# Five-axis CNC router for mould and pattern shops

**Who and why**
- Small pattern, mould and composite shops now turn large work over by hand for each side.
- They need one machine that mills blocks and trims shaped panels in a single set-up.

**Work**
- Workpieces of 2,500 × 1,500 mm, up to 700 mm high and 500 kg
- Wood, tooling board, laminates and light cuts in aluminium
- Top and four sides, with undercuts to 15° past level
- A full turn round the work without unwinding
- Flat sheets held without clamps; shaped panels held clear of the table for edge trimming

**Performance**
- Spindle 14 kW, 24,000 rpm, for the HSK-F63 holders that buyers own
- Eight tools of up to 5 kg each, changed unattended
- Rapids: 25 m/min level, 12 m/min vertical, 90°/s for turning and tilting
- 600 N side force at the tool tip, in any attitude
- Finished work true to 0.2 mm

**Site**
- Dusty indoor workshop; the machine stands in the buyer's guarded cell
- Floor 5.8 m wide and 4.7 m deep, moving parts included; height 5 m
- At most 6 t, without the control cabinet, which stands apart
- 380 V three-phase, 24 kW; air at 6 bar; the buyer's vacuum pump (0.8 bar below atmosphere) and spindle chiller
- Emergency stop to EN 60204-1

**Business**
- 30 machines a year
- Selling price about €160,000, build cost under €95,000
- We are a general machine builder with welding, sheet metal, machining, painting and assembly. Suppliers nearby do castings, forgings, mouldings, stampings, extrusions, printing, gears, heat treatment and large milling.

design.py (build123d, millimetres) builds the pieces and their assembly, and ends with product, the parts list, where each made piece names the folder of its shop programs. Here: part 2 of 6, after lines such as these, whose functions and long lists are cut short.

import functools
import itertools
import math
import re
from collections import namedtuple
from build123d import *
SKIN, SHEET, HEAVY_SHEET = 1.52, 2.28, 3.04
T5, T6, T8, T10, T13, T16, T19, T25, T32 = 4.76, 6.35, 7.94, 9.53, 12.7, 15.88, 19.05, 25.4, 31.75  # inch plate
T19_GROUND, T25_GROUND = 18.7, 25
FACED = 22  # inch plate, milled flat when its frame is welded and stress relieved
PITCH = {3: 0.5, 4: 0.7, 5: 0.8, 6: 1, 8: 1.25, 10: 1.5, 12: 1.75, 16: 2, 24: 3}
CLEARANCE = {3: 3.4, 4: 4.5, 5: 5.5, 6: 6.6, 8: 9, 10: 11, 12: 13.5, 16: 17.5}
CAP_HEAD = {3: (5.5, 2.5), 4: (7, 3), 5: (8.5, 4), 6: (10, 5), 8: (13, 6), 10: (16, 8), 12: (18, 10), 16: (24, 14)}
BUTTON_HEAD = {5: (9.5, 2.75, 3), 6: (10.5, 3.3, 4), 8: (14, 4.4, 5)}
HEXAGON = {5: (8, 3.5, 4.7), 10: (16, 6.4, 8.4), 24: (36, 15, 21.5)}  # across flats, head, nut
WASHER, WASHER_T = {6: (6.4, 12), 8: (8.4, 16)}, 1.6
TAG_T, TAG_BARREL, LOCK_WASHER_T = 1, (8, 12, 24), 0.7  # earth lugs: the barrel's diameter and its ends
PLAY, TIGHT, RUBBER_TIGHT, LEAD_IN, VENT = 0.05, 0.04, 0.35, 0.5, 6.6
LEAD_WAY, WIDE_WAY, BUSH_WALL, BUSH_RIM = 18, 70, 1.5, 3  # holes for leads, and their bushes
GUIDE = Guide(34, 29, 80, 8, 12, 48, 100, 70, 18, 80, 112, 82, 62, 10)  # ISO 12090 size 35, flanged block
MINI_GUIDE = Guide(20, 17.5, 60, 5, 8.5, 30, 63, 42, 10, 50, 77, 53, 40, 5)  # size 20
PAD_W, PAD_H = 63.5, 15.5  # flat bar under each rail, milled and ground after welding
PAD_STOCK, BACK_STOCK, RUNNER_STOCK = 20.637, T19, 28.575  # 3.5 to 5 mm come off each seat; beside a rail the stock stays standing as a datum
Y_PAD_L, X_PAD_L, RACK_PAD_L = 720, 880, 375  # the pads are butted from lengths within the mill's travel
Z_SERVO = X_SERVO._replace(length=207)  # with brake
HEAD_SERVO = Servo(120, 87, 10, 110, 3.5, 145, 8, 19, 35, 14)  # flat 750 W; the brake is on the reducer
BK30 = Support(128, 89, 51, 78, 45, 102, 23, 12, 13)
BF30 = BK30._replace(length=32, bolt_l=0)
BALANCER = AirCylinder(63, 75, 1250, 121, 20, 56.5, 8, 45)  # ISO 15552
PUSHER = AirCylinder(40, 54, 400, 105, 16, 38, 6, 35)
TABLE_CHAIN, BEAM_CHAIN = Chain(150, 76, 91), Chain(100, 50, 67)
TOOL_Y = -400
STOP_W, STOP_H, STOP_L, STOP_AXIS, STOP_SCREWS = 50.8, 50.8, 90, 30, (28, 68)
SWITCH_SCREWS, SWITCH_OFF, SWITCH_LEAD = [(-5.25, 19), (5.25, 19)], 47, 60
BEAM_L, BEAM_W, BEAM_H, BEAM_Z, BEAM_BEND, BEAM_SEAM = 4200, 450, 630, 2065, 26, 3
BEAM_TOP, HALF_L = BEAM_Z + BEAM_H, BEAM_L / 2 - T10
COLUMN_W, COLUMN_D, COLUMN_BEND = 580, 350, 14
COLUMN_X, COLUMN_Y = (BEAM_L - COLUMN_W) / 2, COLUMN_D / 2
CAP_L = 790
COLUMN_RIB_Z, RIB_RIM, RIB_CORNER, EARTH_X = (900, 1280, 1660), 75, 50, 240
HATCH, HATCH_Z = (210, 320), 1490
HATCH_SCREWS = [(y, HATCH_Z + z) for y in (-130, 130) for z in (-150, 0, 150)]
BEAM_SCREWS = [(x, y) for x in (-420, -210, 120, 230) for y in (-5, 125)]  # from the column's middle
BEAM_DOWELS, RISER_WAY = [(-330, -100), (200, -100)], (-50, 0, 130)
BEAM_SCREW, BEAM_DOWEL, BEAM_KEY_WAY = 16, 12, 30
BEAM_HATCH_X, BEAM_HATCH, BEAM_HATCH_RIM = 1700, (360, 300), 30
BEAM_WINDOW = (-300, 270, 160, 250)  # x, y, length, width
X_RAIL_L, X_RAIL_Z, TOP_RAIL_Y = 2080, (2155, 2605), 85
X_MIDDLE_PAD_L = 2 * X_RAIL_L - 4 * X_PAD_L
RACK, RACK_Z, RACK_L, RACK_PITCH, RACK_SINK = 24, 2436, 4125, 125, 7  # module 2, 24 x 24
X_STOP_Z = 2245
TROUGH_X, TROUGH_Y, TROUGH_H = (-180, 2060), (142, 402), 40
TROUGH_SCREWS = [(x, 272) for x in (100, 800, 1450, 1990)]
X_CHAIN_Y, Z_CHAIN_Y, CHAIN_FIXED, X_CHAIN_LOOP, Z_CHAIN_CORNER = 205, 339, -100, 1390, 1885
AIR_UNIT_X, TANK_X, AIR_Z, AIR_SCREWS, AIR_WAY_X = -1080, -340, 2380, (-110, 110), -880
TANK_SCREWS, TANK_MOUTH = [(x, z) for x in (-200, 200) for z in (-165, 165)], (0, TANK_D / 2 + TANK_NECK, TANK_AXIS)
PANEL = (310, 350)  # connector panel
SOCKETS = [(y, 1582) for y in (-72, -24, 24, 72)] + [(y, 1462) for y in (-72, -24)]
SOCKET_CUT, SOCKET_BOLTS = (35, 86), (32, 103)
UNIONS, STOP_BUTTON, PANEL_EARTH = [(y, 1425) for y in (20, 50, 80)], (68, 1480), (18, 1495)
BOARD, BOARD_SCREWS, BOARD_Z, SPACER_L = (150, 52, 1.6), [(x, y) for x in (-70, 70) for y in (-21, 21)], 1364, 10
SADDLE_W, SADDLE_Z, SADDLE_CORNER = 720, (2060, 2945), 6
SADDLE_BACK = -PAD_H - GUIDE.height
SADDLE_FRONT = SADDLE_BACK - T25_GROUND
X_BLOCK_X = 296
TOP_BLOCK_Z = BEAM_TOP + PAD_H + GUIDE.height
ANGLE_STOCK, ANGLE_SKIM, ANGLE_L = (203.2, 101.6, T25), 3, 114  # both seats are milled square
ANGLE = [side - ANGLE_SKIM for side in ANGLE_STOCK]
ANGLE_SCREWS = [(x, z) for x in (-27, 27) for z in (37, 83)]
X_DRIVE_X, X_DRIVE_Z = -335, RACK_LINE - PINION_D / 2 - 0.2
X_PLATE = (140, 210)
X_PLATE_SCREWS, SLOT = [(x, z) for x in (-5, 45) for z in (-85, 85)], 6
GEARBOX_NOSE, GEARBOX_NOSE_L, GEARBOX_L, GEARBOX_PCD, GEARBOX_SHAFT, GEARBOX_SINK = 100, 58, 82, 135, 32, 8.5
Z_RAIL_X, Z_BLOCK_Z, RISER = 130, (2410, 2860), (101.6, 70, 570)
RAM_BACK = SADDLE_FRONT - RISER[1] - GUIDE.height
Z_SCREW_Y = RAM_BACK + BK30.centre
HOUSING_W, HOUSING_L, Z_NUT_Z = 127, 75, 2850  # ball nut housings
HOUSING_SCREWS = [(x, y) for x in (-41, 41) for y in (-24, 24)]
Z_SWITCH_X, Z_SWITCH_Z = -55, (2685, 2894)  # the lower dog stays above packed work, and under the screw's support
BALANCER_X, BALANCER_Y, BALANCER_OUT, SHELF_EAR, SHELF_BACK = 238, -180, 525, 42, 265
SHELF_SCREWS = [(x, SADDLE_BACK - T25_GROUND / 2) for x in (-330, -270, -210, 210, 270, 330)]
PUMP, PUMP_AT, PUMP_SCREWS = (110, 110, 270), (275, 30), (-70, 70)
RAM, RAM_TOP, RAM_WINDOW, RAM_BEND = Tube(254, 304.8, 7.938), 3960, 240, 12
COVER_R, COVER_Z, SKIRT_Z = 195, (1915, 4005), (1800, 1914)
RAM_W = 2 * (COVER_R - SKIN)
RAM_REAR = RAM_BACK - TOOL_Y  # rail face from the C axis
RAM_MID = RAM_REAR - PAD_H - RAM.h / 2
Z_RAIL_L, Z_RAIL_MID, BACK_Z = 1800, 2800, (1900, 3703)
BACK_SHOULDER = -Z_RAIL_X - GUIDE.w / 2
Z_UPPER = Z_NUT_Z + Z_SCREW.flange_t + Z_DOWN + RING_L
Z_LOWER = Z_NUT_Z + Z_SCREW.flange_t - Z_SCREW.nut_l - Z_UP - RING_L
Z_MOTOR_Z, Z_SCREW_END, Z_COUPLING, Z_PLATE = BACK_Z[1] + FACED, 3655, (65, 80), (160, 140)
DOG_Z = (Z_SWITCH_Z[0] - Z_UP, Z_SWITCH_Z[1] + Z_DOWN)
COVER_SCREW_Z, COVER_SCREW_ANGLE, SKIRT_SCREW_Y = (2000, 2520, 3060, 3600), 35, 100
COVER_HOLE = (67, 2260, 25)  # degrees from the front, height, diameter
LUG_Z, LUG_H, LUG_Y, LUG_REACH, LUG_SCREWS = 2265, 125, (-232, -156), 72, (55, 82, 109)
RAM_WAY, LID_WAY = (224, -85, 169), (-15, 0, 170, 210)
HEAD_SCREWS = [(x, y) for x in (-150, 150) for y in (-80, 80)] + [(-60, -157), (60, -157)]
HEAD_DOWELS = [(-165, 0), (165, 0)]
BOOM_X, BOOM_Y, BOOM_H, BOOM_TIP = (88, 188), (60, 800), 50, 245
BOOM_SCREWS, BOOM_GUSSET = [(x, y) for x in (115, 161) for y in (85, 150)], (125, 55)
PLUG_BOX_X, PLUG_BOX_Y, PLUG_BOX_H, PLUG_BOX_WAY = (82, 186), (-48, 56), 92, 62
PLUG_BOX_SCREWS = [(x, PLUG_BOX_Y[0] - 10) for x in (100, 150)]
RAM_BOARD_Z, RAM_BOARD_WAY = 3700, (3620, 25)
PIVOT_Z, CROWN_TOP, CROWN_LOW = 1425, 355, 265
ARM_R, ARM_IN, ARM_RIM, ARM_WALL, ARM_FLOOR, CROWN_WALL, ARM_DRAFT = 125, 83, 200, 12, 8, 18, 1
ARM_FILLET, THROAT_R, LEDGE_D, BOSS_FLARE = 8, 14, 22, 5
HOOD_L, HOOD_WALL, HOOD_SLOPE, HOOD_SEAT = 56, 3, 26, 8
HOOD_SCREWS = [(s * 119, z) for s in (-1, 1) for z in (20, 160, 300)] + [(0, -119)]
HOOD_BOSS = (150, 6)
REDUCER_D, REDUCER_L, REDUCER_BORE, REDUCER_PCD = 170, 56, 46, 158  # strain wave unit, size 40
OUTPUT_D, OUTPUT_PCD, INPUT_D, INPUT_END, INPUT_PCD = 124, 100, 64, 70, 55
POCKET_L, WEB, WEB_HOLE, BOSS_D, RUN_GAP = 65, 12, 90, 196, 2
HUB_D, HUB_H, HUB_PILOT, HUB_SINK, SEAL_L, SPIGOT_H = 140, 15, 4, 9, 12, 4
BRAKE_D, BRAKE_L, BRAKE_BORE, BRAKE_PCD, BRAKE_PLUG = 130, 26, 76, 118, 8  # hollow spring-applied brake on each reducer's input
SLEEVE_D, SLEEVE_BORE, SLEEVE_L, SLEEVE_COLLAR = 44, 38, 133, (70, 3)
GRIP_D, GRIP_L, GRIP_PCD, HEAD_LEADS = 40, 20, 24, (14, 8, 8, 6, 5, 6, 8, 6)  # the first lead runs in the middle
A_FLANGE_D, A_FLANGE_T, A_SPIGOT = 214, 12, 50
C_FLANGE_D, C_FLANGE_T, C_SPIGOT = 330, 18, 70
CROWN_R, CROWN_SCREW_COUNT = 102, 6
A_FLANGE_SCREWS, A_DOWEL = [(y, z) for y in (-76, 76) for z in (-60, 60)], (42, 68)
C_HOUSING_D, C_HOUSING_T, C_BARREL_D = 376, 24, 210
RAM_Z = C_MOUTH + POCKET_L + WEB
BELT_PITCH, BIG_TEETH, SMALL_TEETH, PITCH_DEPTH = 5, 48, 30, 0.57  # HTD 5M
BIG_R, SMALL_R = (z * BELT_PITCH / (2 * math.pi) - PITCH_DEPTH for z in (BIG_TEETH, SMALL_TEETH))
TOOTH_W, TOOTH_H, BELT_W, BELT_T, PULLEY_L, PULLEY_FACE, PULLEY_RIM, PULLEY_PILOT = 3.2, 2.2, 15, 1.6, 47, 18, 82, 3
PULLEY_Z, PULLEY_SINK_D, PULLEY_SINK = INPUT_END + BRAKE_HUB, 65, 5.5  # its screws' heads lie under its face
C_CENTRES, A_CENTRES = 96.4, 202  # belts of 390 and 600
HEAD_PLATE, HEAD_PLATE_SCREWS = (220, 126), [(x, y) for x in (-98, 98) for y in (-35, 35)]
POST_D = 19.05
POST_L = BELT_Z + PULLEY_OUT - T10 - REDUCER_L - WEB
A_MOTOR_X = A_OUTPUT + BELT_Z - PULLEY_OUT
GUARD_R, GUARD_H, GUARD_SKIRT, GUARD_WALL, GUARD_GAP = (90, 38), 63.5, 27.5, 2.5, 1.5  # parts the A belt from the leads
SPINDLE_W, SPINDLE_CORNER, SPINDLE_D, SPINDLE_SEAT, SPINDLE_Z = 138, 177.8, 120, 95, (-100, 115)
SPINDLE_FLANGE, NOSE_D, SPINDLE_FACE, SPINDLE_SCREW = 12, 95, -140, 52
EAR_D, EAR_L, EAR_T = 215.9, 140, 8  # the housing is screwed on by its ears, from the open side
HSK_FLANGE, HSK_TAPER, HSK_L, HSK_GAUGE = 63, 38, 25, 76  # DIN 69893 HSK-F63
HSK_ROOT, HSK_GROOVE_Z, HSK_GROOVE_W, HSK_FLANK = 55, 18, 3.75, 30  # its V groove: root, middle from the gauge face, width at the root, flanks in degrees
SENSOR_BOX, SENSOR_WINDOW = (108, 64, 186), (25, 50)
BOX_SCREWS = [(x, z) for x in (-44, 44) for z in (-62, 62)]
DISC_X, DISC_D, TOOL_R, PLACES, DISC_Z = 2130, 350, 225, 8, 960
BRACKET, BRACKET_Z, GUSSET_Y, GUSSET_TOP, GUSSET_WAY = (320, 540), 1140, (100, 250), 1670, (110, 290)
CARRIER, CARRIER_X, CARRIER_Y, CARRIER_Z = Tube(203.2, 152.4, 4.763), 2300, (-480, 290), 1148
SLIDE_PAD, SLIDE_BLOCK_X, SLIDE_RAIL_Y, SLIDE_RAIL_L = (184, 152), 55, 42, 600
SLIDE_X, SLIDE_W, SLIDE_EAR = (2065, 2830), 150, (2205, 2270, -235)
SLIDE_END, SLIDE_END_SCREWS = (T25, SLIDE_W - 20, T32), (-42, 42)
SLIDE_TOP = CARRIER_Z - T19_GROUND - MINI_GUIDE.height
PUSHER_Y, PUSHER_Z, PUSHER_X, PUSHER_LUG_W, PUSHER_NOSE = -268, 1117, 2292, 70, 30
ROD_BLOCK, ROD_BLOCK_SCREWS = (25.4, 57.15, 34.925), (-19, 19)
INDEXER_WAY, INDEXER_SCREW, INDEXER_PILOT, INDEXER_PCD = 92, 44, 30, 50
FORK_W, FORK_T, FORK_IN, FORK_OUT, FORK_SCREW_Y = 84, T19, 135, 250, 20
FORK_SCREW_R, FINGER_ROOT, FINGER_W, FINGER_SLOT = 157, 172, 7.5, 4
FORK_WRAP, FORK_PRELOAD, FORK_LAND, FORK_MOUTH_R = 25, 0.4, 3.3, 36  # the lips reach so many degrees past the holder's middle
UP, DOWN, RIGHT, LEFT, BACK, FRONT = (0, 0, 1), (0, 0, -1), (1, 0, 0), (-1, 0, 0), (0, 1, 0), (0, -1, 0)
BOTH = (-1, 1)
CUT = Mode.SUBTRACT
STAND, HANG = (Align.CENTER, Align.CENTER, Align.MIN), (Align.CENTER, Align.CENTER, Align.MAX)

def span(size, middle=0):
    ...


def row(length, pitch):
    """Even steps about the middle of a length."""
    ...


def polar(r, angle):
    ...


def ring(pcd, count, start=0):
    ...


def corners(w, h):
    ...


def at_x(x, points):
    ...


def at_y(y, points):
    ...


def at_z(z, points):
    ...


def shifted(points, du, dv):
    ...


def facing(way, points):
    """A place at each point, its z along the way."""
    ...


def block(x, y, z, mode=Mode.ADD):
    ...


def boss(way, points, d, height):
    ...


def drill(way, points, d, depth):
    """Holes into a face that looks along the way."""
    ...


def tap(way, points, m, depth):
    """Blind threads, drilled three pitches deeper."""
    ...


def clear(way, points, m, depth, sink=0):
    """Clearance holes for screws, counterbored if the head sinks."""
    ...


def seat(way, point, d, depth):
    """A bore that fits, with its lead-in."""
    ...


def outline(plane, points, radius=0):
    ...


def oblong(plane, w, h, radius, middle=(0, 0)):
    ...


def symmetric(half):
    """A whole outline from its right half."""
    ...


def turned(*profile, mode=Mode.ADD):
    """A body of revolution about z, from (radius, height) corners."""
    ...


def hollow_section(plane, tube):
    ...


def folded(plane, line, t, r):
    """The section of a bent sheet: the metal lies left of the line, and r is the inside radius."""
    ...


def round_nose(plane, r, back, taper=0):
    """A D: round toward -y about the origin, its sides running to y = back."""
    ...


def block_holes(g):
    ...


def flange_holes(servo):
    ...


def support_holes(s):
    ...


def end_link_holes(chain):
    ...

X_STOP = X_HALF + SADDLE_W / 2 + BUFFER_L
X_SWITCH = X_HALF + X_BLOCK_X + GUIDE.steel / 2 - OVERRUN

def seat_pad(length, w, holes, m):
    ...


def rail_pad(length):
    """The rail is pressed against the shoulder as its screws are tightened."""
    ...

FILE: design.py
def joint_plate(hand, x, y, screw_hole):
    """Column cap and beam foot: the faces that meet are milled after welding, and the dowels reamed once the bridge stands square."""
    handed = lambda points: [(hand * u, v, FACED) for u, v in points]
    with BuildPart() as plate:
        block([hand * u for u in x], y, (0, FACED))
        drill(UP, handed(BEAM_SCREWS), screw_hole, FACED)
        drill(UP, handed(BEAM_DOWELS), BEAM_DOWEL, FACED)
        drill(UP, handed([RISER_WAY[:2]]), RISER_WAY[2], FACED)
    return plate.part


def column_cap(hand):
    return joint_plate(hand, (COLUMN_W / 2 - CAP_L, COLUMN_W / 2), span(COLUMN_D), BEAM_SCREW)


def make_column_cap():
    return column_cap(1)


def make_left_column_cap():
    return column_cap(-1)


def make_connector_panel():
    with BuildPart() as panel:
        extrude(oblong(Plane.YZ, *PANEL, 10), T5)
        face = lambda points: at_x(T5, shifted(points, 0, -HATCH_Z))
        clear(RIGHT, face(HATCH_SCREWS), 8, T5)
        for y, z in SOCKETS:
            extrude(oblong(Plane.YZ, *SOCKET_CUT, 3, (y, z - HATCH_Z)), T5, mode=CUT)  # heavy connector, size 16B
            drill(RIGHT, face(shifted(corners(*SOCKET_BOLTS), y, z)), 4, T5)
        drill(RIGHT, face(UNIONS), 12, T5)
        drill(RIGHT, face([STOP_BUTTON]), 22.3, T5)  # IEC 60947 22 mm
        drill(RIGHT, face(shifted(BOARD_SCREWS, 0, BOARD_Z)), 3, T5)
        clear(RIGHT, face([PANEL_EARTH]), 5, T5)
    return panel.part


def make_sensor_board():
    with BuildPart() as board:
        Box(*BOARD, align=STAND)
        drill(UP, at_z(BOARD[2], BOARD_SCREWS), 3.2, BOARD[2])
    return board.part


# ---------------------------------------------------------------- beam (origin at the foot of its face, in the middle)
BEAM_HATCH_SCREWS = corners(BEAM_HATCH[0] + BEAM_HATCH_RIM, BEAM_HATCH[1] + BEAM_HATCH_RIM)
FIXED_LINK_SCREWS = [(CHAIN_FIXED - x, y + across) for y in (X_CHAIN_Y, Z_CHAIN_Y) for across, x in end_link_holes(BEAM_CHAIN)]
X_SWITCH_Z = X_RAIL_Z[1] - SWITCH_OFF


def beam_shell(hand):
    """Face and top of half the beam."""
    with BuildPart() as shell:
        extrude(folded(Plane.YZ, [(BEAM_W - T10, BEAM_H), (0, BEAM_H), (0, BEAM_SEAM)], T10, BEAM_BEND), HALF_L, dir=(hand, 0, 0))
        drill(UP, [(hand * (COLUMN_X + x), COLUMN_Y + y, BEAM_H) for x, y in BEAM_SCREWS], BEAM_KEY_WAY, T10)
        drill(FRONT, [(hand * (X_STOP + x), 0, X_STOP_Z - BEAM_Z) for x in STOP_SCREWS], 8, T10)
        drill(FRONT, [(hand * (X_SWITCH + SWITCH_LEAD), 0, X_SWITCH_Z - BEAM_Z)], LEAD_WAY, T10)
        if hand > 0:
            drill(UP, at_z(BEAM_H, TROUGH_SCREWS), 6, T10)
        else:
            drill(UP, at_z(BEAM_H, FIXED_LINK_SCREWS), 5, T10)
            extrude(oblong(Plane.XY.offset(BEAM_H), *BEAM_WINDOW[2:], 20, BEAM_WINDOW[:2]), -T10, mode=CUT)
    return shell.part


def make_right_beam_shell():
    return beam_shell(1)


def make_left_beam_shell():
    return beam_shell(-1)


def beam_back(hand):
    with BuildPart() as back:
        block((0, hand * HALF_L), (-T10, 0), (BEAM_SEAM, BEAM_H))
        extrude(oblong(Plane.XZ, *BEAM_HATCH, RIB_CORNER, (hand * BEAM_HATCH_X, BEAM_H / 2)), T10, mode=CUT)
        drill(BACK, at_y(0, shifted(BEAM_HATCH_SCREWS, hand * BEAM_HATCH_X, BEAM_H / 2)), 6, T10)
        if hand < 0:
            drill(BACK, [(AIR_UNIT_X + x, 0, AIR_Z - BEAM_Z) for x in AIR_SCREWS] + at_y(0, shifted(TANK_SCREWS, TANK_X, AIR_Z - BEAM_Z)), 8, T10)
            drill(BACK, [(AIR_WAY_X, 0, AIR_Z - BEAM_Z)], WIDE_WAY, T10)
    return back.part


def make_right_beam_back():
    return beam_back(1)


def make_left_beam_back():
    return beam_back(-1)


def make_beam_hatch():
    with BuildPart() as hatch:
        extrude(oblong(Plane.XZ, *(side + 2 * BEAM_HATCH_RIM for side in BEAM_HATCH), 15), -SHEET)
        clear(BACK, at_y(SHEET, BEAM_HATCH_SCREWS), 6, SHEET)
    return hatch.part


def make_beam_floor():
    with BuildPart() as floor:
        block(span(BEAM_L - 2 * CAP_L), (T10, BEAM_W - T10), (BEAM_SEAM, BEAM_SEAM + T10))
    return floor.part


def beam_foot(hand):
    return joint_plate(hand, (COLUMN_W / 2 - CAP_L, COLUMN_W / 2 - T10), (T10 - COLUMN_Y, BEAM_W - T10 - COLUMN_Y), CLEARANCE[BEAM_SCREW])


def make_beam_foot():
    return beam_foot(1)


def make_left_beam_foot():
    return beam_foot(-1)


def make_beam_rib():
    w, h = BEAM_W - 2 * T10, BEAM_H - BEAM_SEAM - 2 * T10
    with BuildPart() as rib:
        with BuildSketch(Plane.YZ) as sketch:
            Rectangle(w, h)
            chamfer(sketch.vertices(), 30)
            RectangleRounded(w - 2 * RIB_RIM, h - 2 * RIB_RIM, RIB_CORNER, mode=CUT)
        extrude(amount=T10 / 2, both=True)
    return rib.part


def make_beam_end():
    with BuildPart() as end:
        block(span(T10), (0, BEAM_W), (BEAM_SEAM, BEAM_H))
        fillet(end.edges().filter_by(Axis.X).group_by(Axis.Z)[-1].sort_by(Axis.Y)[0], BEAM_BEND + T10)
    return end.part


def make_x_rail_pad():
    return rail_pad(X_PAD_L)


def make_x_middle_pad():
    return rail_pad(X_MIDDLE_PAD_L)


def make_rack_pad():
    return seat_pad(RACK_PAD_L, T25, row(RACK_PAD_L, RACK_PITCH), 6)


def make_trough():
    near, far = TROUGH_Y
    with BuildPart() as trough:
        extrude(folded(Plane.YZ.offset(TROUGH_X[0]), [(near, TROUGH_H), (near, 0), (far, 0), (far, TROUGH_H)], SHEET, 3), TROUGH_X[1] - TROUGH_X[0], dir=RIGHT)
        clear(UP, at_z(SHEET, TROUGH_SCREWS), 6, SHEET)
        clear(UP, at_z(SHEET, FIXED_LINK_SCREWS), 5, SHEET)
    return trough.part


# ---------------------------------------------------------------- saddle
X_BLOCK_SCREWS = [(s * X_BLOCK_X + x, rail + z) for rail in X_RAIL_Z for s in BOTH for z, x in block_holes(GUIDE)]
TOP_SCREWS = [hole for s in BOTH for hole in shifted(ANGLE_SCREWS, s * X_BLOCK_X, TOP_BLOCK_Z)]
RISER_Z = sum(Z_BLOCK_Z) / 2
RISER_SCREWS = [hole for z in Z_BLOCK_Z for hole in shifted(block_holes(GUIDE), 0, z - RISER_Z)]
Z_BLOCK_SCREWS = [hole for s in BOTH for hole in shifted(RISER_SCREWS, s * Z_RAIL_X, RISER_Z)]
Z_HOUSING_SCREWS = shifted(HOUSING_SCREWS, 0, Z_NUT_Z - HOUSING_L / 2)
TOP_BLOCK_SCREWS = [(x, TOP_RAIL_Y - SADDLE_BACK + y) for y, x in block_holes(GUIDE)]
SHELF_LINK_SCREWS = [(SADDLE_W / 2 - x, X_CHAIN_Y + y) for y, x in end_link_holes(BEAM_CHAIN)]


def make_saddle():
    """Origin in the middle of the back's lower edge."""
    low, high = SADDLE_Z
    back = lambda points: at_y(0, shifted(points, 0, -low))
    with BuildPart() as saddle:
        extrude(oblong(Plane.XZ, SADDLE_W, high - low, SADDLE_CORNER, (0, (high - low) / 2)), T25_GROUND)
        extrude(oblong(Plane.XZ, 2 * (GEARBOX_NOSE + 16), GEARBOX_NOSE + 20, 40, (X_DRIVE_X - GEARBOX_NOSE / 2 - 8, X_DRIVE_Z - low)), T25_GROUND, mode=CUT)
        clear(BACK, back(X_BLOCK_SCREWS + TOP_SCREWS + Z_BLOCK_SCREWS + Z_HOUSING_SCREWS), 10, T25_GROUND)
        drill(BACK, back(shifted(X_PLATE_SCREWS, X_DRIVE_X, X_DRIVE_Z)), 10, T25_GROUND)
        tap(BACK, back([(s * (SADDLE_W / 2 - x), X_STOP_Z) for s in BOTH for x in STOP_SCREWS]), 8, 13)
        tap(FRONT, [(Z_SWITCH_X + x, -T25_GROUND, z + y - low) for z in Z_SWITCH_Z for x, y in SWITCH_SCREWS], 3, 7)
        tap(UP, [(x, y - SADDLE_BACK, high - low) for x, y in SHELF_SCREWS], 10, 19)
    return saddle.part


def make_top_angle():
    """Ties the saddle to a block of the top rail."""
    reach, high, t = ANGLE
    with BuildPart() as angle:
        extrude(outline(Plane.YZ, [(0, 0), (reach, 0), (reach, t), (t, t), (t, high), (0, high)]), ANGLE_L / 2, both=True)
        clear(UP, at_z(t, TOP_BLOCK_SCREWS), 10, t)
        drill(FRONT, at_y(0, ANGLE_SCREWS), 10, t)
    return angle.part


def make_riser():
    with BuildPart() as riser:
        block(span(RISER[0]), (-RISER[1], 0), span(RISER[2]))
        clear(BACK, at_y(0, RISER_SCREWS), 10, RISER[1])
    return riser.part


def make_x_motor_plate():
    """The slots set the pinion's mesh; the gearbox lies on z = 0."""
    with BuildPart() as plate:
        extrude(oblong(Plane.XY, *X_PLATE, 10), T16)
        seat(DOWN, (0, 0, 0), GEARBOX_NOSE + PLAY, T16)
        clear(UP, at_z(T16, ring(GEARBOX_PCD, 4, 45)), 8, T16, GEARBOX_SINK)
        with BuildSketch(), Locations(*X_PLATE_SCREWS):
            SlotCenterToCenter(SLOT, CLEARANCE[10] + 0.2, rotation=90)
        extrude(amount=T16, mode=CUT)
    return plate.part


def make_shelf():
    """Carries the balance cylinders, the oil pump and the end of the saddle's chain."""
    side, front, rear = SADDLE_W / 2, BALANCER_Y - SHELF_EAR, SADDLE_BACK + 25
    inner, outer = span(BALANCER.side + 2, BALANCER_X)
    ears = [(inner, SADDLE_FRONT), (inner, front), (outer, front), (side, SADDLE_FRONT)]
    with BuildPart() as shelf:
        extrude(outline(Plane.XY, [*ears, (side, SHELF_BACK), (inner, SHELF_BACK), (inner, rear), (-side, rear), *[(-x, y) for x, y in ears[::-1]]], 8), T19)
        clear(UP, at_z(T19, SHELF_SCREWS), 10, T19)
        for s in BOTH:
            drill(UP, [(s * BALANCER_X, BALANCER_Y, T19)], BALANCER.pilot + 1, T19)
            clear(UP, at_z(T19, shifted(corners(BALANCER.bolt, BALANCER.bolt), s * BALANCER_X, BALANCER_Y)), BALANCER.screw, T19)
        drill(UP, [(PUMP_AT[0], PUMP_AT[1] + y, T19) for y in PUMP_SCREWS], 6, T19)
        drill(UP, at_z(T19, SHELF_LINK_SCREWS), 5, T19)
    return shelf.part


# ---------------------------------------------------------------- ram (origins on the C axis)
RAM_FOOT = RAM_Z + FACED
RAM_TUBE_Z = RAM_FOOT + RAM_WINDOW
BACK_MID = RAM_REAR - PAD_H / 2
SKIRT_SCREW_Z, LID_SCREW_Z = RAM_Z + FACED / 2, RAM_TOP + T13 / 2
Z_SUPPORT_SCREWS = shifted(support_holes(BK30), 0, Z_UPPER + BK30.length / 2) + shifted(support_holes(BF30), 0, Z_LOWER - BF30.length / 2)
BOOM_LINK_SCREWS = [(BOOM_TIP - x, Z_CHAIN_Y - TOOL_Y + y) for y, x in end_link_holes(BEAM_CHAIN)]


def round_the_front(r, angles, z):
    """Points on the ram's round front, each with the way that it looks; 0 degrees is straight ahead."""
    return [((*polar(1, angle - 90), 0), (*polar(r, angle - 90), z)) for angle in angles]


def cover_screws(r, z, sides=()):
    return round_the_front(r, (-COVER_SCREW_ANGLE, COVER_SCREW_ANGLE), z) + [((s, 0, 0), (s * r, y, height)) for s in BOTH for y, height in sides]


def make_ram_tube():
    with BuildPart() as tube:
        extrude(hollow_section(Plane((0, RAM_MID, 0)), RAM), RAM_TOP - RAM_TUBE_Z)
        front = RAM_MID - RAM.h / 2
        drill(FRONT, at_y(front, shifted(BOARD_SCREWS, 0, RAM_BOARD_Z - RAM_TUBE_Z)), 3, RAM.wall)
        drill(FRONT, [(0, front, RAM_BOARD_WAY[0] - RAM_TUBE_Z)], RAM_BOARD_WAY[1], RAM.wall)
    return tube.part


def make_ram_cheek():
    """Two of them carry the tube's back and sides on down, and leave the C motor and its belt open to the front."""
    front, rear = span(RAM.h, RAM_MID)
    with BuildPart() as cheek:
        extrude(folded(Plane.XY, [(RAM.w / 2, front + 2 * RAM.wall), (RAM.w / 2, rear), (0, rear)], T8, RAM_BEND), RAM_WINDOW / 2, both=True)
    return cheek.part


def ram_back(low, high):
    """The rails' seat is butted from two lengths within the mill's travel"""
    here = lambda points: [(x, z - low) for x, z in points if low < z < high]
    with BuildPart() as back:
        block(span(RAM_W), (-PAD_H, 0), (0, high - low))
        block((-RAM_W / 2, BACK_SHOULDER), (0, BACK_STOCK - PAD_H), (0, high - low))
        drill(BACK, at_y(0, here([(s * Z_RAIL_X, Z_RAIL_MID + z) for s in BOTH for z in row(Z_RAIL_L, GUIDE.pitch)])), GUIDE.screw, PAD_H)
        drill(BACK, at_y(0, here(Z_SUPPORT_SCREWS)), BK30.screw, PAD_H)
        drill(BACK, at_y(0, here([(Z_SWITCH_X, z) for z in DOG_Z])), 10, PAD_H)
        for s in BOTH:
            for m, depth, heights in ((5, 11, COVER_SCREW_Z), (8, 18, [LUG_Z + z for z in LUG_SCREWS])):
                if edge := here([(s * RAM_W / 2, z) for z in heights]):
                    tap((s, 0, 0), at_y(-PAD_H / 2, edge), m, depth)
    return back.part


def make_ram_back():
    return ram_back(BACK_Z[0], Z_RAIL_MID)


def make_upper_ram_back():
    return ram_back(Z_RAIL_MID, BACK_Z[1])


def make_z_motor_plate():
    """Faced and bored on the welded ram, in line with the seats of the screw's supports; the motor stands on z = 0."""
    near = RAM_BACK - PAD_H - Z_SCREW_Y
    with BuildPart() as plate:
        block(span(Z_PLATE[0]), (near, near + Z_PLATE[1]), (-FACED, 0))
        fillet(plate.edges().filter_by(Axis.Z).group_by(Axis.Y)[-1], 10)
        seat(UP, (0, 0, 0), Z_SERVO.pilot + PLAY, FACED)
        drill(UP, at_z(0, flange_holes(Z_SERVO)), Z_SERVO.screw, FACED)
    return plate.part


def make_ram_flange():
    r = RAM_W / 2 - PLAY
    with BuildPart() as flange:
        extrude(round_nose(Plane.XY, r, RAM_REAR), FACED)
        extrude(oblong(Plane.XY, RAM_WAY[0], RAM_WAY[2] - RAM_WAY[1], 10, (0, sum(RAM_WAY[1:]) / 2)), FACED, mode=CUT)
        clear(UP, at_z(FACED, HEAD_SCREWS), 12, FACED)
        drill(UP, at_z(FACED, HEAD_DOWELS), 10, FACED)
        for way, point in cover_screws(r, FACED / 2, [(SKIRT_SCREW_Y + 30, FACED / 2)]):
            tap(way, [point], 5, 11)
    return flange.part


def make_ram_lid():
    r = RAM_W / 2 - PLAY
    with BuildPart() as lid:
        extrude(round_nose(Plane.XY, r, RAM_REAR - PAD_H), T13)
        extrude(oblong(Plane.XY, *LID_WAY[2:], 30, LID_WAY[:2]), T13, mode=CUT)
        drill(UP, at_z(T13, BOOM_SCREWS), 8, T13)
        drill(UP, at_z(T13, PLUG_BOX_SCREWS), 5, T13)
        for way, point in cover_screws(r, T13 / 2):
            tap(way, [point], 5, 11)
    return lid.part


def ram_shroud(height):
    with BuildPart() as shroud:
        extrude(round_nose(Plane.XY, COVER_R, RAM_REAR), height)
        extrude(round_nose(Plane.XY, COVER_R - SKIN, RAM_REAR), height, mode=CUT)
    return shroud.part


RAM_COVER_SCREWS = cover_screws(COVER_R, LID_SCREW_Z, [(BACK_MID, z) for z in COVER_SCREW_Z])
SKIRT_SCREWS = cover_screws(COVER_R, SKIRT_SCREW_Z, [(SKIRT_SCREW_Y + 30, SKIRT_SCREW_Z)])


def make_ram_cover():
    low, high = COVER_Z
    with BuildPart() as cover:
        add(ram_shroud(high - low))
        block(span(2 * COVER_R), (LUG_Y[0] - TOOL_Y - 3, RAM_REAR), (LUG_Z - low - 3, LUG_Z + LUG_H - low + 3), CUT)
        for way, (x, y, z) in RAM_COVER_SCREWS:
            clear(way, [(x, y, z - low)], 5, 2 * SKIN)
        for way, point in round_the_front(COVER_R, COVER_HOLE[:1], COVER_HOLE[1] - low):
            drill(way, [point], COVER_HOLE[2], 3 * SKIN)
    return cover.part


def make_ram_skirt():
    low, high = SKIRT_Z
    with BuildPart() as skirt:
        add(ram_shroud(high - low))
        for way, (x, y, z) in SKIRT_SCREWS:
            clear(way, [(x, y, z - low)], 5, 2 * SKIN)
    return skirt.part


def rod_lug(hand):
    line = [(0, LUG_H), (0, 0), (hand * LUG_REACH, 0)]
    with BuildPart() as lug:
        extrude(folded(Plane.XZ.offset(-LUG_Y[0] + RAM_BACK), line[::hand], T10, 15), LUG_Y[1] - LUG_Y[0], dir=BACK)
        clear((-hand, 0, 0), [(0, -PAD_H / 2, z) for z in LUG_SCREWS], 8, T10)
        clear(DOWN, [(hand * (BALANCER_X - RAM_W / 2), BALANCER_Y - RAM_BACK, 0)], 12, T10)
    return lug.part


def make_right_rod_lug():
    return rod_lug(1)


def make_left_rod_lug():
    return rod_lug(-1)


def make_boom():
    """Leads the ram's cables back over the beam to their chain."""
    (left, right), (near, far) = BOOM_X, BOOM_Y
    tip = far - BEAM_CHAIN.w - 20
    with BuildPart() as boom:
        extrude(folded(Plane.XZ.offset(-near), [(left, BOOM_H), (left, 0), (right, 0), (right, BOOM_H)], T5, 5), far - near, dir=BACK)
        block((right - 15, right), (tip - 100, far), (0, BOOM_H), CUT)
        block((right - 15, BOOM_TIP), (tip, far), (0, T5))
        clear(UP, at_z(T5, BOOM_SCREWS), 8, T5)
        clear(UP, at_z(T5, BOOM_LINK_SCREWS), 5, T5)
    return boom.part


def make_boom_gusset():
    """Stiffens the boom's tip; origin under that tip."""
    w, h = BOOM_GUSSET
    with BuildPart() as gusset:
        extrude(outline(Plane.XZ, [(0, 0), (-w, 0), (-w, -h), (0, -10)]), T5)
    return gusset.part


def make_plug_box():
    """Covers the plugs at which the head's leads and tubes part from those in the chain."""
    (left, right), (near, far) = PLUG_BOX_X, PLUG_BOX_Y
    middle, w, d = ((left + right) / 2, (near + far) / 2), right - left, far - near
    with BuildPart() as box:
        extrude(oblong(Plane.XY, w, d, 14, middle), PLUG_BOX_H)
        fillet(box.edges().group_by(Axis.Z)[-1], 10)
        extrude(oblong(Plane.XY, w - 2 * HOOD_WALL, d - 2 * HOOD_WALL, 14 - HOOD_WALL, middle), PLUG_BOX_H - 2 * HOOD_WALL, mode=CUT)
        block((left, right - 8), (near + 8, far), (0, PLUG_BOX_WAY), CUT)
        for x, y in PLUG_BOX_SCREWS:
            block(span(16, x), (y - 8, near + HOOD_WALL), (0, HOOD_SEAT))
        clear(UP, at_z(HOOD_SEAT, PLUG_BOX_SCREWS), 5, HOOD_SEAT)
    return box.part


# ---------------------------------------------------------------- head
REDUCER_SCREWS, OUTPUT_SCREWS, INPUT_SCREWS = ring(REDUCER_PCD, 8, 22.5), ring(OUTPUT_PCD, 8, 22.5), ring(INPUT_PCD, 4, 45)
BRAKE_SCREWS, GUARD_SCREWS = ring(BRAKE_PCD, 4, 45), ring(REDUCER_PCD, 4, 45)
CROWN_SCREWS, CROWN_DOWEL = ring(2 * CROWN_R, CROWN_SCREW_COUNT, 30), (-CROWN_R, 0)
SPINDLE_SCREWS = corners(2 * SPINDLE_SCREW, 2 * SPINDLE_SCREW)
HUB_FOOT = HUB_PILOT - HUB_H
DRAFT = math.tan(math.radians(ARM_DRAFT))


def make_c_housing():
    """The face that bears on the ram is z = 0."""
    r, barrel, pocket, low = C_HOUSING_D / 2, C_BARREL_D / 2, (REDUCER_D + PLAY) / 2, -POCKET_L - WEB
    with BuildPart() as housing:
        turned((WEB_HOLE / 2, 0), (r - 1, 0), (r, -1), (r, -C_HOUSING_T), (barrel + 8, -C_HOUSING_T), (barrel, -C_HOUSING_T - 8), (barrel, low + 1), (barrel - 1, low),
               (pocket + 1, low), (pocket, low + 1), (pocket, -WEB), (WEB_HOLE / 2, -WEB))
        clear(UP, at_z(0, REDUCER_SCREWS), 6, WEB)
        drill(UP, at_z(0, BRAKE_SCREWS), 5, WEB)
        drill(UP, at_z(0, HEAD_SCREWS), 12, C_HOUSING_T)
        drill(UP, at_z(0, HEAD_DOWELS), 10, C_HOUSING_T)
        tap(UP, at_z(0, shifted(HEAD_PLATE_SCREWS, 0, C_CENTRES)), 8, 17.5)
    return housing.part


def output_flange(d, t, spigot):
    """Bolts on a reducer's output, whose face is z = 0; the lip seal runs on its hub."""
    r, hub, pilot, collar, bore = d / 2, HUB_D / 2, (OUTPUT_D + PLAY) / 2, SLEEVE_COLLAR[0] / 2 + 0.1, SLEEVE_BORE / 2
    low, pin = HUB_FOOT - t, (spigot - PLAY) / 2
    with BuildPart() as flange:
        turned((bore, low - SPIGOT_H), (pin - LEAD_IN, low - SPIGOT_H), (pin, low - SPIGOT_H + LEAD_IN), (pin, low), (r - 1, low), (r, low + 1), (r, HUB_FOOT - 1), (r - 1, HUB_FOOT),
               (hub, HUB_FOOT), (hub, HUB_PILOT - 1), (hub - 1, HUB_PILOT), (pilot + LEAD_IN, HUB_PILOT), (pilot, HUB_PILOT - LEAD_IN), (pilot, 0), (collar, 0),
               (collar, -SLEEVE_COLLAR[1]), (bore, -SLEEVE_COLLAR[1]))
        clear(DOWN, at_z(low, OUTPUT_SCREWS), 8, -low, HUB_SINK)
    return flange.part


def make_c_flange():
    with BuildPart() as flange:
        add(output_flange(C_FLANGE_D, C_FLANGE_T, C_SPIGOT))
        clear(UP, at_z(HUB_FOOT, CROWN_SCREWS), 8, C_FLANGE_T, HUB_SINK)
        drill(UP, at_z(HUB_FOOT, [CROWN_DOWEL]), 8, C_FLANGE_T)
    return flange.part


def make_a_flange():
    with BuildPart() as flange:
        add(output_flange(A_FLANGE_D, A_FLANGE_T, A_SPIGOT))
        drill(UP, at_z(HUB_FOOT, A_FLANGE_SCREWS), 6, A_FLANGE_T)
        drill(UP, at_z(HUB_FOOT, [A_DOWEL]), 5, A_FLANGE_T)
    return flange.part


def make_cable_sleeve():
    """Turns with the output, and keeps the leads off the fast input shaft."""
    collar, thick = SLEEVE_COLLAR
    bore, r, end = SLEEVE_BORE / 2, SLEEVE_D / 2, SLEEVE_L - thick
    with BuildPart() as sleeve:
        turned((bore, -thick), (collar / 2, -thick), (collar / 2, 0), (r, 0), (r, end - LEAD_IN), (r - LEAD_IN, end), (bore + 1, end), (bore, end - 1))
    return sleeve.part


def belt_grooves(r, teeth):
    with BuildSketch() as grooves, PolarLocations(r, teeth):
        SlotOverall(2 * TOOTH_H, TOOTH_W)
    return grooves.sketch


def make_input_pulley():
    bore, pilot, hub, teeth = REDUCER_BORE / 2, (INPUT_D + PLAY) / 2, BIG_R - 1, PULLEY_L - PULLEY_FACE
    with BuildPart() as pulley:
        turned((bore, 0), (pilot, 0), (pilot, LEAD_IN - PULLEY_PILOT), (pilot + LEAD_IN, -PULLEY_PILOT), (hub, -PULLEY_PILOT), (hub, teeth - 3), (PULLEY_RIM / 2, teeth - 3),
               (PULLEY_RIM / 2, teeth), (BIG_R, teeth), (BIG_R, PULLEY_L), (PULLEY_SINK_D / 2, PULLEY_L), (PULLEY_SINK_D / 2, PULLEY_L - PULLEY_SINK), (bore, PULLEY_L - PULLEY_SINK))
        extrude(Pos(Z=teeth) * belt_grooves(BIG_R, BIG_TEETH), PULLEY_FACE, mode=CUT)
        clear(UP, at_z(PULLEY_L, INPUT_SCREWS), 5, PULLEY_L)
    return pulley.part


def make_head_motor_plate():
    """The motor lies on z = 0; the slots tension the belt."""
    with BuildPart() as plate:
        extrude(oblong(Plane.XY, *HEAD_PLATE, 12), T10)
        seat(DOWN, (0, 0, 0), HEAD_SERVO.pilot + PLAY, T10)
        drill(UP, at_z(T10, flange_holes(HEAD_SERVO)), HEAD_SERVO.screw, T10)
        with BuildSketch(), Locations(*HEAD_PLATE_SCREWS):
            SlotCenterToCenter(SLOT, CLEARANCE[8], rotation=90)
        extrude(amount=T10, mode=CUT)
    return plate.part


def make_motor_post():
    bore, r = CLEARANCE[8] / 2, POST_D / 2 - 0.5
    with BuildPart() as post:
        turned((bore, 0), (r, 0), (r, POST_L - LEAD_IN), (r - LEAD_IN, POST_L), (bore, POST_L))
    return post.part


def arm_body(r, inner, low, top, rim, throat):
    """Crown and cheek as one drafted body: r is half its width at the rim, inner the cheek's face, low the crown's underside."""
    far = -r - 10
    with BuildPart() as body:
        nose = (r - ARM_RIM * DRAFT) * math.cos(math.radians(ARM_DRAFT))
        extrude(round_nose(Plane((0, 0, 0), x_dir=FRONT), nose, rim, ARM_DRAFT), top, dir=UP)
        revolve(outline(Plane.XY, [(inner, 0), (rim, 0), (rim, -r - (rim - ARM_RIM) * DRAFT), (inner, (ARM_RIM - inner) * DRAFT - r)]), Axis.X, 180)
        with BuildSketch(Plane.XZ) as gap:
            Polygon((inner, far), (inner, low), (far, low + (inner - far) * DRAFT), (far, far), align=None)
            fillet(gap.vertices().group_by(Axis.X)[-1].sort_by(Axis.Y)[-1], throat)
        extrude(amount=-far, both=True, mode=CUT)
        rims = [edge for edge in body.edges() if edge.center().X < inner + 0.01 and edge.center().Z < low + 6 and (abs(edge.center().Y) > 1 or edge.center().Z < 0 or edge.center().X < 0)]
        fillet(rims, ARM_FILLET)
    return body.part

def arm_room(rim):
    """The hollow of the arm, with the reducer's boss and the motor's ledges standing in it."""
    floor, web, r = ARM_IN + ARM_FLOOR, ARM_IN + POCKET_L + WEB, BOSS_D / 2
    with BuildPart() as room:
        add(arm_body(ARM_R - ARM_WALL, floor, CROWN_LOW + ARM_WALL, CROWN_TOP - CROWN_WALL, rim, THROAT_R + ARM_WALL))
        revolve(outline(Plane.XY, [(ARM_IN, 0), (ARM_IN, r + BOSS_FLARE), (floor, r + BOSS_FLARE), (floor + BOSS_FLARE, r), (web, r), (web, 0)]), Axis.X, mode=CUT)
        for y, z in shifted(HEAD_PLATE_SCREWS, 0, A_CENTRES):
            extrude(oblong(Plane.YZ.offset(A_MOTOR_X), 3 * LEDGE_D, LEDGE_D, LEDGE_D / 2 - 1, (y + math.copysign(LEDGE_D, y), z)), ARM_IN - A_MOTOR_X, mode=CUT)
    return room.part


def make_arm():
    """Closed against wood dust: the A motor's heat goes through its plate into the walls."""
    web = ARM_IN + POCKET_L + WEB
    with BuildPart() as arm:
        add(arm_body(ARM_R, ARM_IN, CROWN_LOW, CROWN_TOP, ARM_RIM, THROAT_R))
        add(arm_room(ARM_RIM + 10), mode=CUT)
        seat(LEFT, (ARM_IN, 0, 0), REDUCER_D + PLAY, POCKET_L)
        drill(RIGHT, [(web, 0, 0)], WEB_HOLE, WEB)
        clear(RIGHT, at_x(web, REDUCER_SCREWS), 6, WEB)
        drill(RIGHT, at_x(web, BRAKE_SCREWS + GUARD_SCREWS), 5, WEB)
        tap(RIGHT, at_x(A_MOTOR_X, shifted(HEAD_PLATE_SCREWS, 0, A_CENTRES)), 8, 18)
        tap(RIGHT, at_x(ARM_RIM, HOOD_SCREWS), 5, 14)
        seat(UP, (0, 0, CROWN_TOP), C_SPIGOT, CROWN_WALL)
        drill(UP, at_z(CROWN_TOP, CROWN_SCREWS), 8, CROWN_WALL)
        drill(UP, at_z(CROWN_TOP, [CROWN_DOWEL]), 8, 11)
    return arm.part


def belt_run(z, big, small, centres):
    """The outline round two wheels; the big one lies on the origin."""
    lean = math.degrees(math.asin((big - small) / centres))
    (bx, by), (sx, sy) = polar(big, lean), polar(small, lean)
    with BuildSketch(Plane.XY.offset(z)) as sketch:
        with BuildLine():
            ThreePointArc((-bx, by), (0, -big), (bx, by))
            Line((bx, by), (sx, centres + sy))
            ThreePointArc((sx, centres + sy), (0, centres + small), (-sx, centres + sy))
            Line((-sx, centres + sy), (-bx, by))
        make_face()
    return sketch.sketch


def make_belt_guard():
    """Shuts in the A belt and both pulleys; the sleeve ends in its hole, and the leads slide on its face. Its posts stand on z = 0."""
    (big, small), low = GUARD_R, GUARD_H - GUARD_SKIRT
    with BuildPart() as guard:
        extrude(belt_run(low, big, small, A_CENTRES), GUARD_SKIRT, dir=UP)
        extrude(belt_run(low, big - GUARD_WALL, small - GUARD_WALL, A_CENTRES), GUARD_SKIRT - GUARD_WALL, dir=UP, mode=CUT)
        boss(UP, at_z(0, GUARD_SCREWS), 13 + 2 * GUARD_WALL, GUARD_H)
        seat(UP, (0, 0, GUARD_H), SLEEVE_D + 2 * GUARD_GAP, GUARD_WALL)
        drill(UP, at_z(GUARD_H, GUARD_SCREWS), 13, GUARD_H - HOOD_SEAT)
        clear(UP, at_z(HOOD_SEAT, GUARD_SCREWS), 5, HOOD_SEAT)
        fillet(guard.faces().sort_by(Axis.Z)[-1].outer_wire().edges(), 1.5)
    return guard.part


def hood_body(inset, length):
    """Straight for about half, then sloping in to the flat face."""
    section = lambda x, less: round_nose(Plane.YZ.offset(x), ARM_R - less, CROWN_TOP - less)
    with BuildPart() as body:
        loft([section(0, inset), section(HOOD_L - HOOD_SLOPE - inset / 2, inset), section(length, inset + HOOD_SLOPE - inset / 2)], ruled=True)
        boss(RIGHT, [(length, 0, 0)], HOOD_BOSS[0] - 2 * inset, HOOD_BOSS[1])
    return body.part


def make_arm_hood():
    """Covers belt and leads; its rim lies on x = 0."""
    with BuildPart() as hood:
        add(hood_body(0, HOOD_L))
        add(hood_body(HOOD_WALL, HOOD_L - HOOD_WALL), mode=CUT)
        extrude(round_nose(Plane.YZ, ARM_R - 1, CROWN_TOP - 1), HOOD_SEAT)
        extrude(round_nose(Plane.YZ, ARM_R - ARM_WALL, CROWN_TOP - ARM_WALL), HOOD_SEAT, mode=CUT)
        boss(RIGHT, at_x(0, HOOD_SCREWS), 13 + 2 * HOOD_WALL, HOOD_L)
        add(hood_body(0, HOOD_L), mode=Mode.INTERSECT)
        drill(RIGHT, at_x(HOOD_L, HOOD_SCREWS), 13, HOOD_L - HOOD_SEAT)
        clear(RIGHT, at_x(HOOD_SEAT, HOOD_SCREWS), 5, HOOD_SEAT)
    return hood.part


def spindle_section(z):
    with BuildSketch(Plane.XY.offset(z)) as section:
        Rectangle(SPINDLE_W, SPINDLE_W)
        Circle(SPINDLE_CORNER / 2, mode=Mode.INTERSECT)
    return section.sketch


def make_spindle_housing():
    """Origin on the A axis; the side at +x lies on the A flange."""
    (low, high), side = SPINDLE_Z, SPINDLE_W / 2
    with BuildPart() as housing:
        Cylinder(EAR_D / 2, EAR_L)
        block((side - EAR_T, side), span(EAR_D), span(EAR_L), Mode.INTERSECT)
        Box(SPINDLE_W, SPINDLE_W, EAR_L)
        extrude(spindle_section(low), high - low)
        seat(DOWN, (0, 0, low), SPINDLE_D, SPINDLE_SEAT)
        drill(UP, [(0, 0, high)], SPINDLE_D + 1, high - low - SPINDLE_SEAT)
        seat(RIGHT, (side, 0, 0), A_SPIGOT, 20)
        clear(RIGHT, at_x(side, A_FLANGE_SCREWS), 6, EAR_T)
        drill(RIGHT, at_x(side, [A_DOWEL]), 5, 9)
        tap(DOWN, at_z(low, SPINDLE_SCREWS), 8, 20)
        tap(UP, at_z(high, SPINDLE_SCREWS), 5, 14)
        tap(FRONT, at_y(-side, BOX_SCREWS), 5, 11)
        drill(FRONT, [(0, -side, SENSOR_WINDOW[1])], SENSOR_WINDOW[0], 20)
    return housing.part


def make_sensor_box():
    """Covers the spindle's tool sensors; its rim lies on y = 0."""
    w, deep, h = SENSOR_BOX
    with BuildPart() as box:
        extrude(oblong(Plane.XZ, w, h, 8), deep)
        fillet(box.edges().group_by(Axis.Y)[0], 4)
        extrude(oblong(Plane.XZ, w - 2 * HOOD_WALL, h - 2 * HOOD_WALL, 8 - HOOD_WALL), deep - HOOD_WALL, mode=CUT)
        boss(FRONT, at_y(0, BOX_SCREWS), 11 + 2 * HOOD_WALL, deep - HOOD_WALL)
        drill(FRONT, at_y(-deep, BOX_SCREWS), 11, deep - HOOD_SEAT)
        clear(FRONT, at_y(-HOOD_SEAT, BOX_SCREWS), 5, HOOD_SEAT)
    return box.part


def make_spindle_lid():
    with BuildPart() as lid:
        extrude(spindle_section(0), T5)
        clear(UP, at_z(T5, SPINDLE_SCREWS), 5, T5)
    return lid.part


# ---------------------------------------------------------------- magazine
SLIDE_BLOCKS = corners(2 * SLIDE_BLOCK_X, 2 * SLIDE_RAIL_Y)
SLIDE_BLOCK_SCREWS = [(x + u, y + v) for x, y in SLIDE_BLOCKS for v, u in block_holes(MINI_GUIDE)]
SLIDE_END_X = SLIDE_X[1] - SLIDE_END[0] / 2
SLIDE_RAIL_X = SLIDE_X[1] - SLIDE_END[0] - SLIDE_RAIL_L / 2
ROD_BLOCK_X = PUSHER_X - PUSHER_NOSE - ROD_BLOCK[0] / 2
FORK_SCREWS = [(FORK_SCREW_R, s * FORK_SCREW_Y) for s in BOTH]
FORK_SEAT_R, FORK_SEAT_X = HSK_ROOT / 2 - FORK_PRELOAD, TOOL_R - FORK_PRELOAD  # the seat's back centres the holder; the fingers are drawn into it
FORK_LIP = polar(FORK_SEAT_R, 90 - FORK_WRAP)
FORK_ROUNDS = [(FORK_SEAT_X, FORK_SEAT_R), (FORK_SEAT_X + FORK_LIP[0] + math.sqrt(FORK_MOUTH_R**2 - FORK_LIP[1]**2), FORK_MOUTH_R)]  # seat and mouth
FORK_BEVEL = (FORK_T - FORK_LAND) / 2 / math.tan(math.radians(HSK_FLANK))
FORK_AT = [Rot(Z=360 * k / PLACES) for k in range(PLACES)]


def make_magazine_plate():
    with BuildPart() as plate:
        extrude(oblong(Plane.YZ, *BRACKET, 10, (0, BRACKET[1] / 2)), T13)
        clear(RIGHT, at_x(T13, shifted(HATCH_SCREWS, 0, -BRACKET_Z)), 8, T13)
        drill(RIGHT, [(T13, 0, HATCH_Z - BRACKET_Z)], WIDE_WAY, T13)
    return plate.part


def make_magazine_gusset():
    near, far = (x - BEAM_L / 2 - T13 for x in span(CARRIER.w, CARRIER_X))
    high = GUSSET_TOP - CARRIER_Z
    with BuildPart() as gusset:
        extrude(outline(Plane.XZ, [(0, 0), (near, 0), (near, CARRIER.h), (far - 20, CARRIER.h), (far - 20, CARRIER.h + 15), (25, high), (0, high)]), T10 / 2, both=True)
        drill(BACK, at_y(T10 / 2, [GUSSET_WAY]), WIDE_WAY, T10)
    return gusset.part


def make_carrier():
    with BuildPart() as carrier:
        extrude(hollow_section(Plane.XZ, CARRIER), CARRIER_Y[1] - CARRIER_Y[0], dir=BACK)
        drill(DOWN, [(0, CARRIER_Y[1] - CARRIER_Y[0] - 100, -CARRIER.h / 2)], VENT, CARRIER.wall)
    return carrier.part


def make_carrier_cap():
    with BuildPart() as cap:
        extrude(oblong(Plane.XZ, CARRIER.w, CARRIER.h, 2 * CARRIER.wall), T5 / 2, both=True)
    return cap.part


def make_slide_pad():
    with BuildPart() as pad:
        extrude(oblong(Plane.XY, *SLIDE_PAD, 3), -T19_GROUND)
        drill(UP, at_z(0, SLIDE_BLOCK_SCREWS), MINI_GUIDE.bolt, T19_GROUND)
    return pad.part


def make_pusher_lug():
    with BuildPart() as lug:
        block((-T16, 0), span(PUSHER_LUG_W), (-PUSHER_LUG_W / 2, CARRIER_Z - PUSHER_Z))
        drill(RIGHT, [(0, 0, 0)], PUSHER.pilot + 1, T16)
        clear(RIGHT, at_x(0, corners(PUSHER.bolt, PUSHER.bolt)), PUSHER.screw, T16)
    return lug.part


def make_magazine_slide():
    """Origin on top, over the disc's axis."""
    (left, right), half = (x - DISC_X for x in SLIDE_X), SLIDE_W / 2
    ear_left, ear_right, ear = SLIDE_EAR[0] - DISC_X, SLIDE_EAR[1] - DISC_X, SLIDE_EAR[2] - TOOL_Y
    with BuildPart() as slide:
        extrude(outline(Plane.XY, [(left, -half), (right, -half), (right, half), (ear_right, half), (ear_right, ear), (ear_left, ear), (ear_left, half), (left, half)], 8), -T16)
        drill(UP, [(0, 0, 0)], INDEXER_WAY, T16)
        drill(UP, at_z(0, corners(2 * INDEXER_SCREW, 2 * INDEXER_SCREW)), 6, T16)
        drill(UP, [(SLIDE_RAIL_X - DISC_X + x, s * SLIDE_RAIL_Y, 0) for s in BOTH for x in row(SLIDE_RAIL_L, MINI_GUIDE.pitch)], MINI_GUIDE.screw, T16)
        clear(UP, [(ROD_BLOCK_X - DISC_X, PUSHER_Y - TOOL_Y + y, 0) for y in ROD_BLOCK_SCREWS], 6, T16)
        clear(UP, [(SLIDE_END_X - DISC_X, y, 0) for y in SLIDE_END_SCREWS], 6, T16)
    return slide.part


def make_slide_end():
    """Closes the rails' ends, so that the slide can't leave its blocks when the pusher is off."""
    with BuildPart() as end:
        Box(*SLIDE_END, align=STAND)
        tap(DOWN, [(0, y, 0) for y in SLIDE_END_SCREWS], 6, 12)
    return end.part


def make_rod_block():
    with BuildPart() as piece:
        Box(*ROD_BLOCK, align=STAND)
        drill(RIGHT, [(ROD_BLOCK[0] / 2, 0, PUSHER_Z - SLIDE_TOP)], 12, ROD_BLOCK[0])
        tap(DOWN, [(0, y, 0) for y in ROD_BLOCK_SCREWS], 6, 12)
    return piece.part


def make_tool_disc():
    with BuildPart() as disc:
        Cylinder(DISC_D / 2, T10, align=HANG)
        drill(UP, [(0, 0, 0)], INDEXER_PILOT + 0.4, T10)
        clear(UP, at_z(0, ring(INDEXER_PCD, 4, 45)), 6, T10)
        drill(UP, at_z(0, ring(DISC_D * 0.55, PLACES, 180 / PLACES)), 50, T10)
        drill(UP, [(place * Pos(*hole)).position for place in FORK_AT for hole in FORK_SCREWS], 6, T10)
    return disc.part


def fork_blank():
    """Slots free two long fingers beside the stiff back of the seat."""
    half = FORK_W / 2
    with BuildPart() as blank:
        with BuildSketch():
            with Locations(((FORK_IN + FORK_OUT) / 2, 0)):
                RectangleRounded(FORK_OUT - FORK_IN, FORK_W, 2)
            for x, r in FORK_ROUNDS:
                with Locations((x, 0)):
                    Circle(r, mode=CUT)
            for s in BOTH:
                y, turn = s * (half - FINGER_W - FINGER_SLOT / 2), TOOL_R - HSK_FLANGE * 0.6
                with BuildLine():
                    Polyline((FINGER_ROOT, y), (turn, y), (TOOL_R - 10, y / 3))
                trace(line_width=FINGER_SLOT, mode=CUT)
        extrude(amount=-FORK_T)
    return blank.part


def make_tool_fork():
    """Seat and lips are bevelled on both sides to the holder's V groove; origin on the disc's axis."""
    land = (FORK_T - FORK_LAND) / 2
    with BuildPart() as fork:
        add(fork_blank())
        for x, r in FORK_ROUNDS:
            with Locations(*facing(UP, [(x, 0, 0)]), *facing(DOWN, [(x, 0, -FORK_T)])):
                Cone(r, r + FORK_BEVEL, land, align=HANG, mode=CUT)
        clear(UP, at_z(0, FORK_SCREWS), 6, FORK_T)
    return fork.part


# ---------------------------------------------------------------- bought parts
def thread(male, d, start, end, pitch=None):
    return {"male": male, "d": d, "pitch": pitch or PITCH[d], "from": list(start), "to": list(end)}


def tapped(points, way, m, depth):
    return [thread(False, m, point, Vector(point) - Vector(way) * depth) for point in points]


def hexagon(z, flats):
    with BuildSketch(Plane.XY.offset(z)) as sketch:
        RegularPolygon(flats / 2, 6, major_radius=False)
    return sketch.sketch


@functools.cache
def make_standard(size):
    """A screw, nut, washer or dowel by its ISO name; a screw's head stands on z = 0."""
    norm, d, length = re.fullmatch(r"(\w+) M?(\d+)x?(\d*)", size).groups()
    d, length = int(d), int(length or 0)
    shank = [(0, -length), (d / 2 - 0.5, -length), (d / 2, 0.5 - length), (d / 2, 0)]
    with BuildPart() as part:
        if norm == "ISO4762":
            head, key = CAP_HEAD[d]
            turned(*shank, (head / 2, 0), (head / 2, d), (0, d))
            extrude(hexagon(d, key), -0.55 * d, mode=CUT)
        elif norm == "ISO7380":
            head, high, key = BUTTON_HEAD[d]
            turned(*shank, (head / 2, 0), (head / 2, 0.2 * high), (0.4 * head, 0.65 * high), (0.62 * key, high), (0, high))
            extrude(hexagon(high, key), -0.7 * high, mode=CUT)
        elif norm == "ISO4026":
            turned(*shank, (0, 0))
            extrude(hexagon(0, d / 2), -0.6 * d, mode=CUT)
        elif norm == "ISO4017":
            turned(*shank, (0, 0))
            extrude(hexagon(0, HEXAGON[d][0]), HEXAGON[d][1])
        elif norm == "ISO4032":
            extrude(hexagon(0, HEXAGON[d][0]), HEXAGON[d][2])
            drill(DOWN, [(0, 0, 0)], d, HEXAGON[d][2])
        elif norm == "ISO7040":
            extrude(hexagon(0, HEXAGON[d][0]), HEXAGON[d][2])
            boss(UP, [(0, 0, 0)], 1.4 * d, HEXAGON[d][2] + 1.5)
            drill(DOWN, [(0, 0, 0)], d, 2 * d)
        elif norm == "ISO7089":
            Cylinder(WASHER[d][1] / 2, WASHER_T, align=STAND)
            drill(DOWN, [(0, 0, 0)], WASHER[d][0], WASHER_T)
        else:
            turned((0, 0), (0.4 * d, 0), (d / 2, 0.1 * d), (d / 2, length - 0.1 * d), (0.4 * d, length), (0.4 * d - 1, length), (0, length))
    return part.part


def make_o_ring(bore, cord):
    with BuildPart() as o_ring:
        Torus((bore + cord) / 2, cord / 2)
    return o_ring.part


def make_bush(d, t):
    """Lines a hole in a wall whose face is z = 0."""
    r = (d + RUBBER_TIGHT) / 2
    with BuildPart() as bush:
        turned((d / 2 - BUSH_WALL, -t), (r - LEAD_IN, -t), (r, LEAD_IN - t), (r, 0), (r + BUSH_RIM, 0), (r + BUSH_RIM, BUSH_WALL), (d / 2 - BUSH_WALL, BUSH_WALL))
    return bush.part


HEAD_LANES = [(0, 0), *ring(GRIP_PCD, len(HEAD_LEADS) - 1, 90 + 180 / (len(HEAD_LEADS) - 1))]


def make_cable_grip():
    """Squeezed into a sleeve, it keeps pull and twist off the leads' ends."""
    with BuildPart() as grip:
        Cylinder(GRIP_D / 2, GRIP_L, align=HANG)
        for d, (y, x) in zip(HEAD_LEADS, HEAD_LANES):
            drill(UP, [(x, y, 0)], d, GRIP_L)
    return grip.part


def make_lock_washer(m):
    with BuildPart() as washer:
        Cylinder(m - 0.5, LOCK_WASHER_T, align=STAND)
        drill(DOWN, [(0, 0, 0)], m + 0.4, LOCK_WASHER_T)
    return washer.part


def make_earth_lug(m):
    """Its barrel points to +y."""
    d, near, far = TAG_BARREL
    with BuildPart() as lug:
        Cylinder(m, TAG_T, align=STAND)
        block(span(d - 2), (0, far), (0, TAG_T))
        boss(BACK, [(0, near, d / 2 + 0.2)], d, far - near)
        drill(DOWN, [(0, 0, 0)], m + 0.4, TAG_T)
    return lug.part


def rail_section(g, play=0):
    side, waist, h = g.w / 2 + play, 0.38 * g.w + play, g.h
    return symmetric([(side, 0), (side, 0.3 * h), (waist, 0.44 * h), (waist, 0.6 * h), (side, 0.74 * h), (side, 0.9 * h), (side - 0.1 * h, h + play)])


def make_rail(g, length):
    with BuildPart() as rail:
        extrude(outline(Plane.XZ, rail_section(g)), length / 2, both=True)
        clear(UP, [(0, y, g.h) for y in row(length, g.pitch)], g.screw, g.h, g.sink)
    return rail.part


def make_guide_block(g, hole):
    with BuildPart() as carriage:
        block(span(g.body_w), span(g.length), (g.h / 4, g.height - 1))
        block(span(g.block_w), span(g.steel), (g.height - g.flange, g.height))
        extrude(outline(Plane.XZ, rail_section(g, PLAY)), g.length, both=True, mode=CUT)
        drill(UP, at_z(g.height, block_holes(g)), hole, g.flange)
    return carriage.part
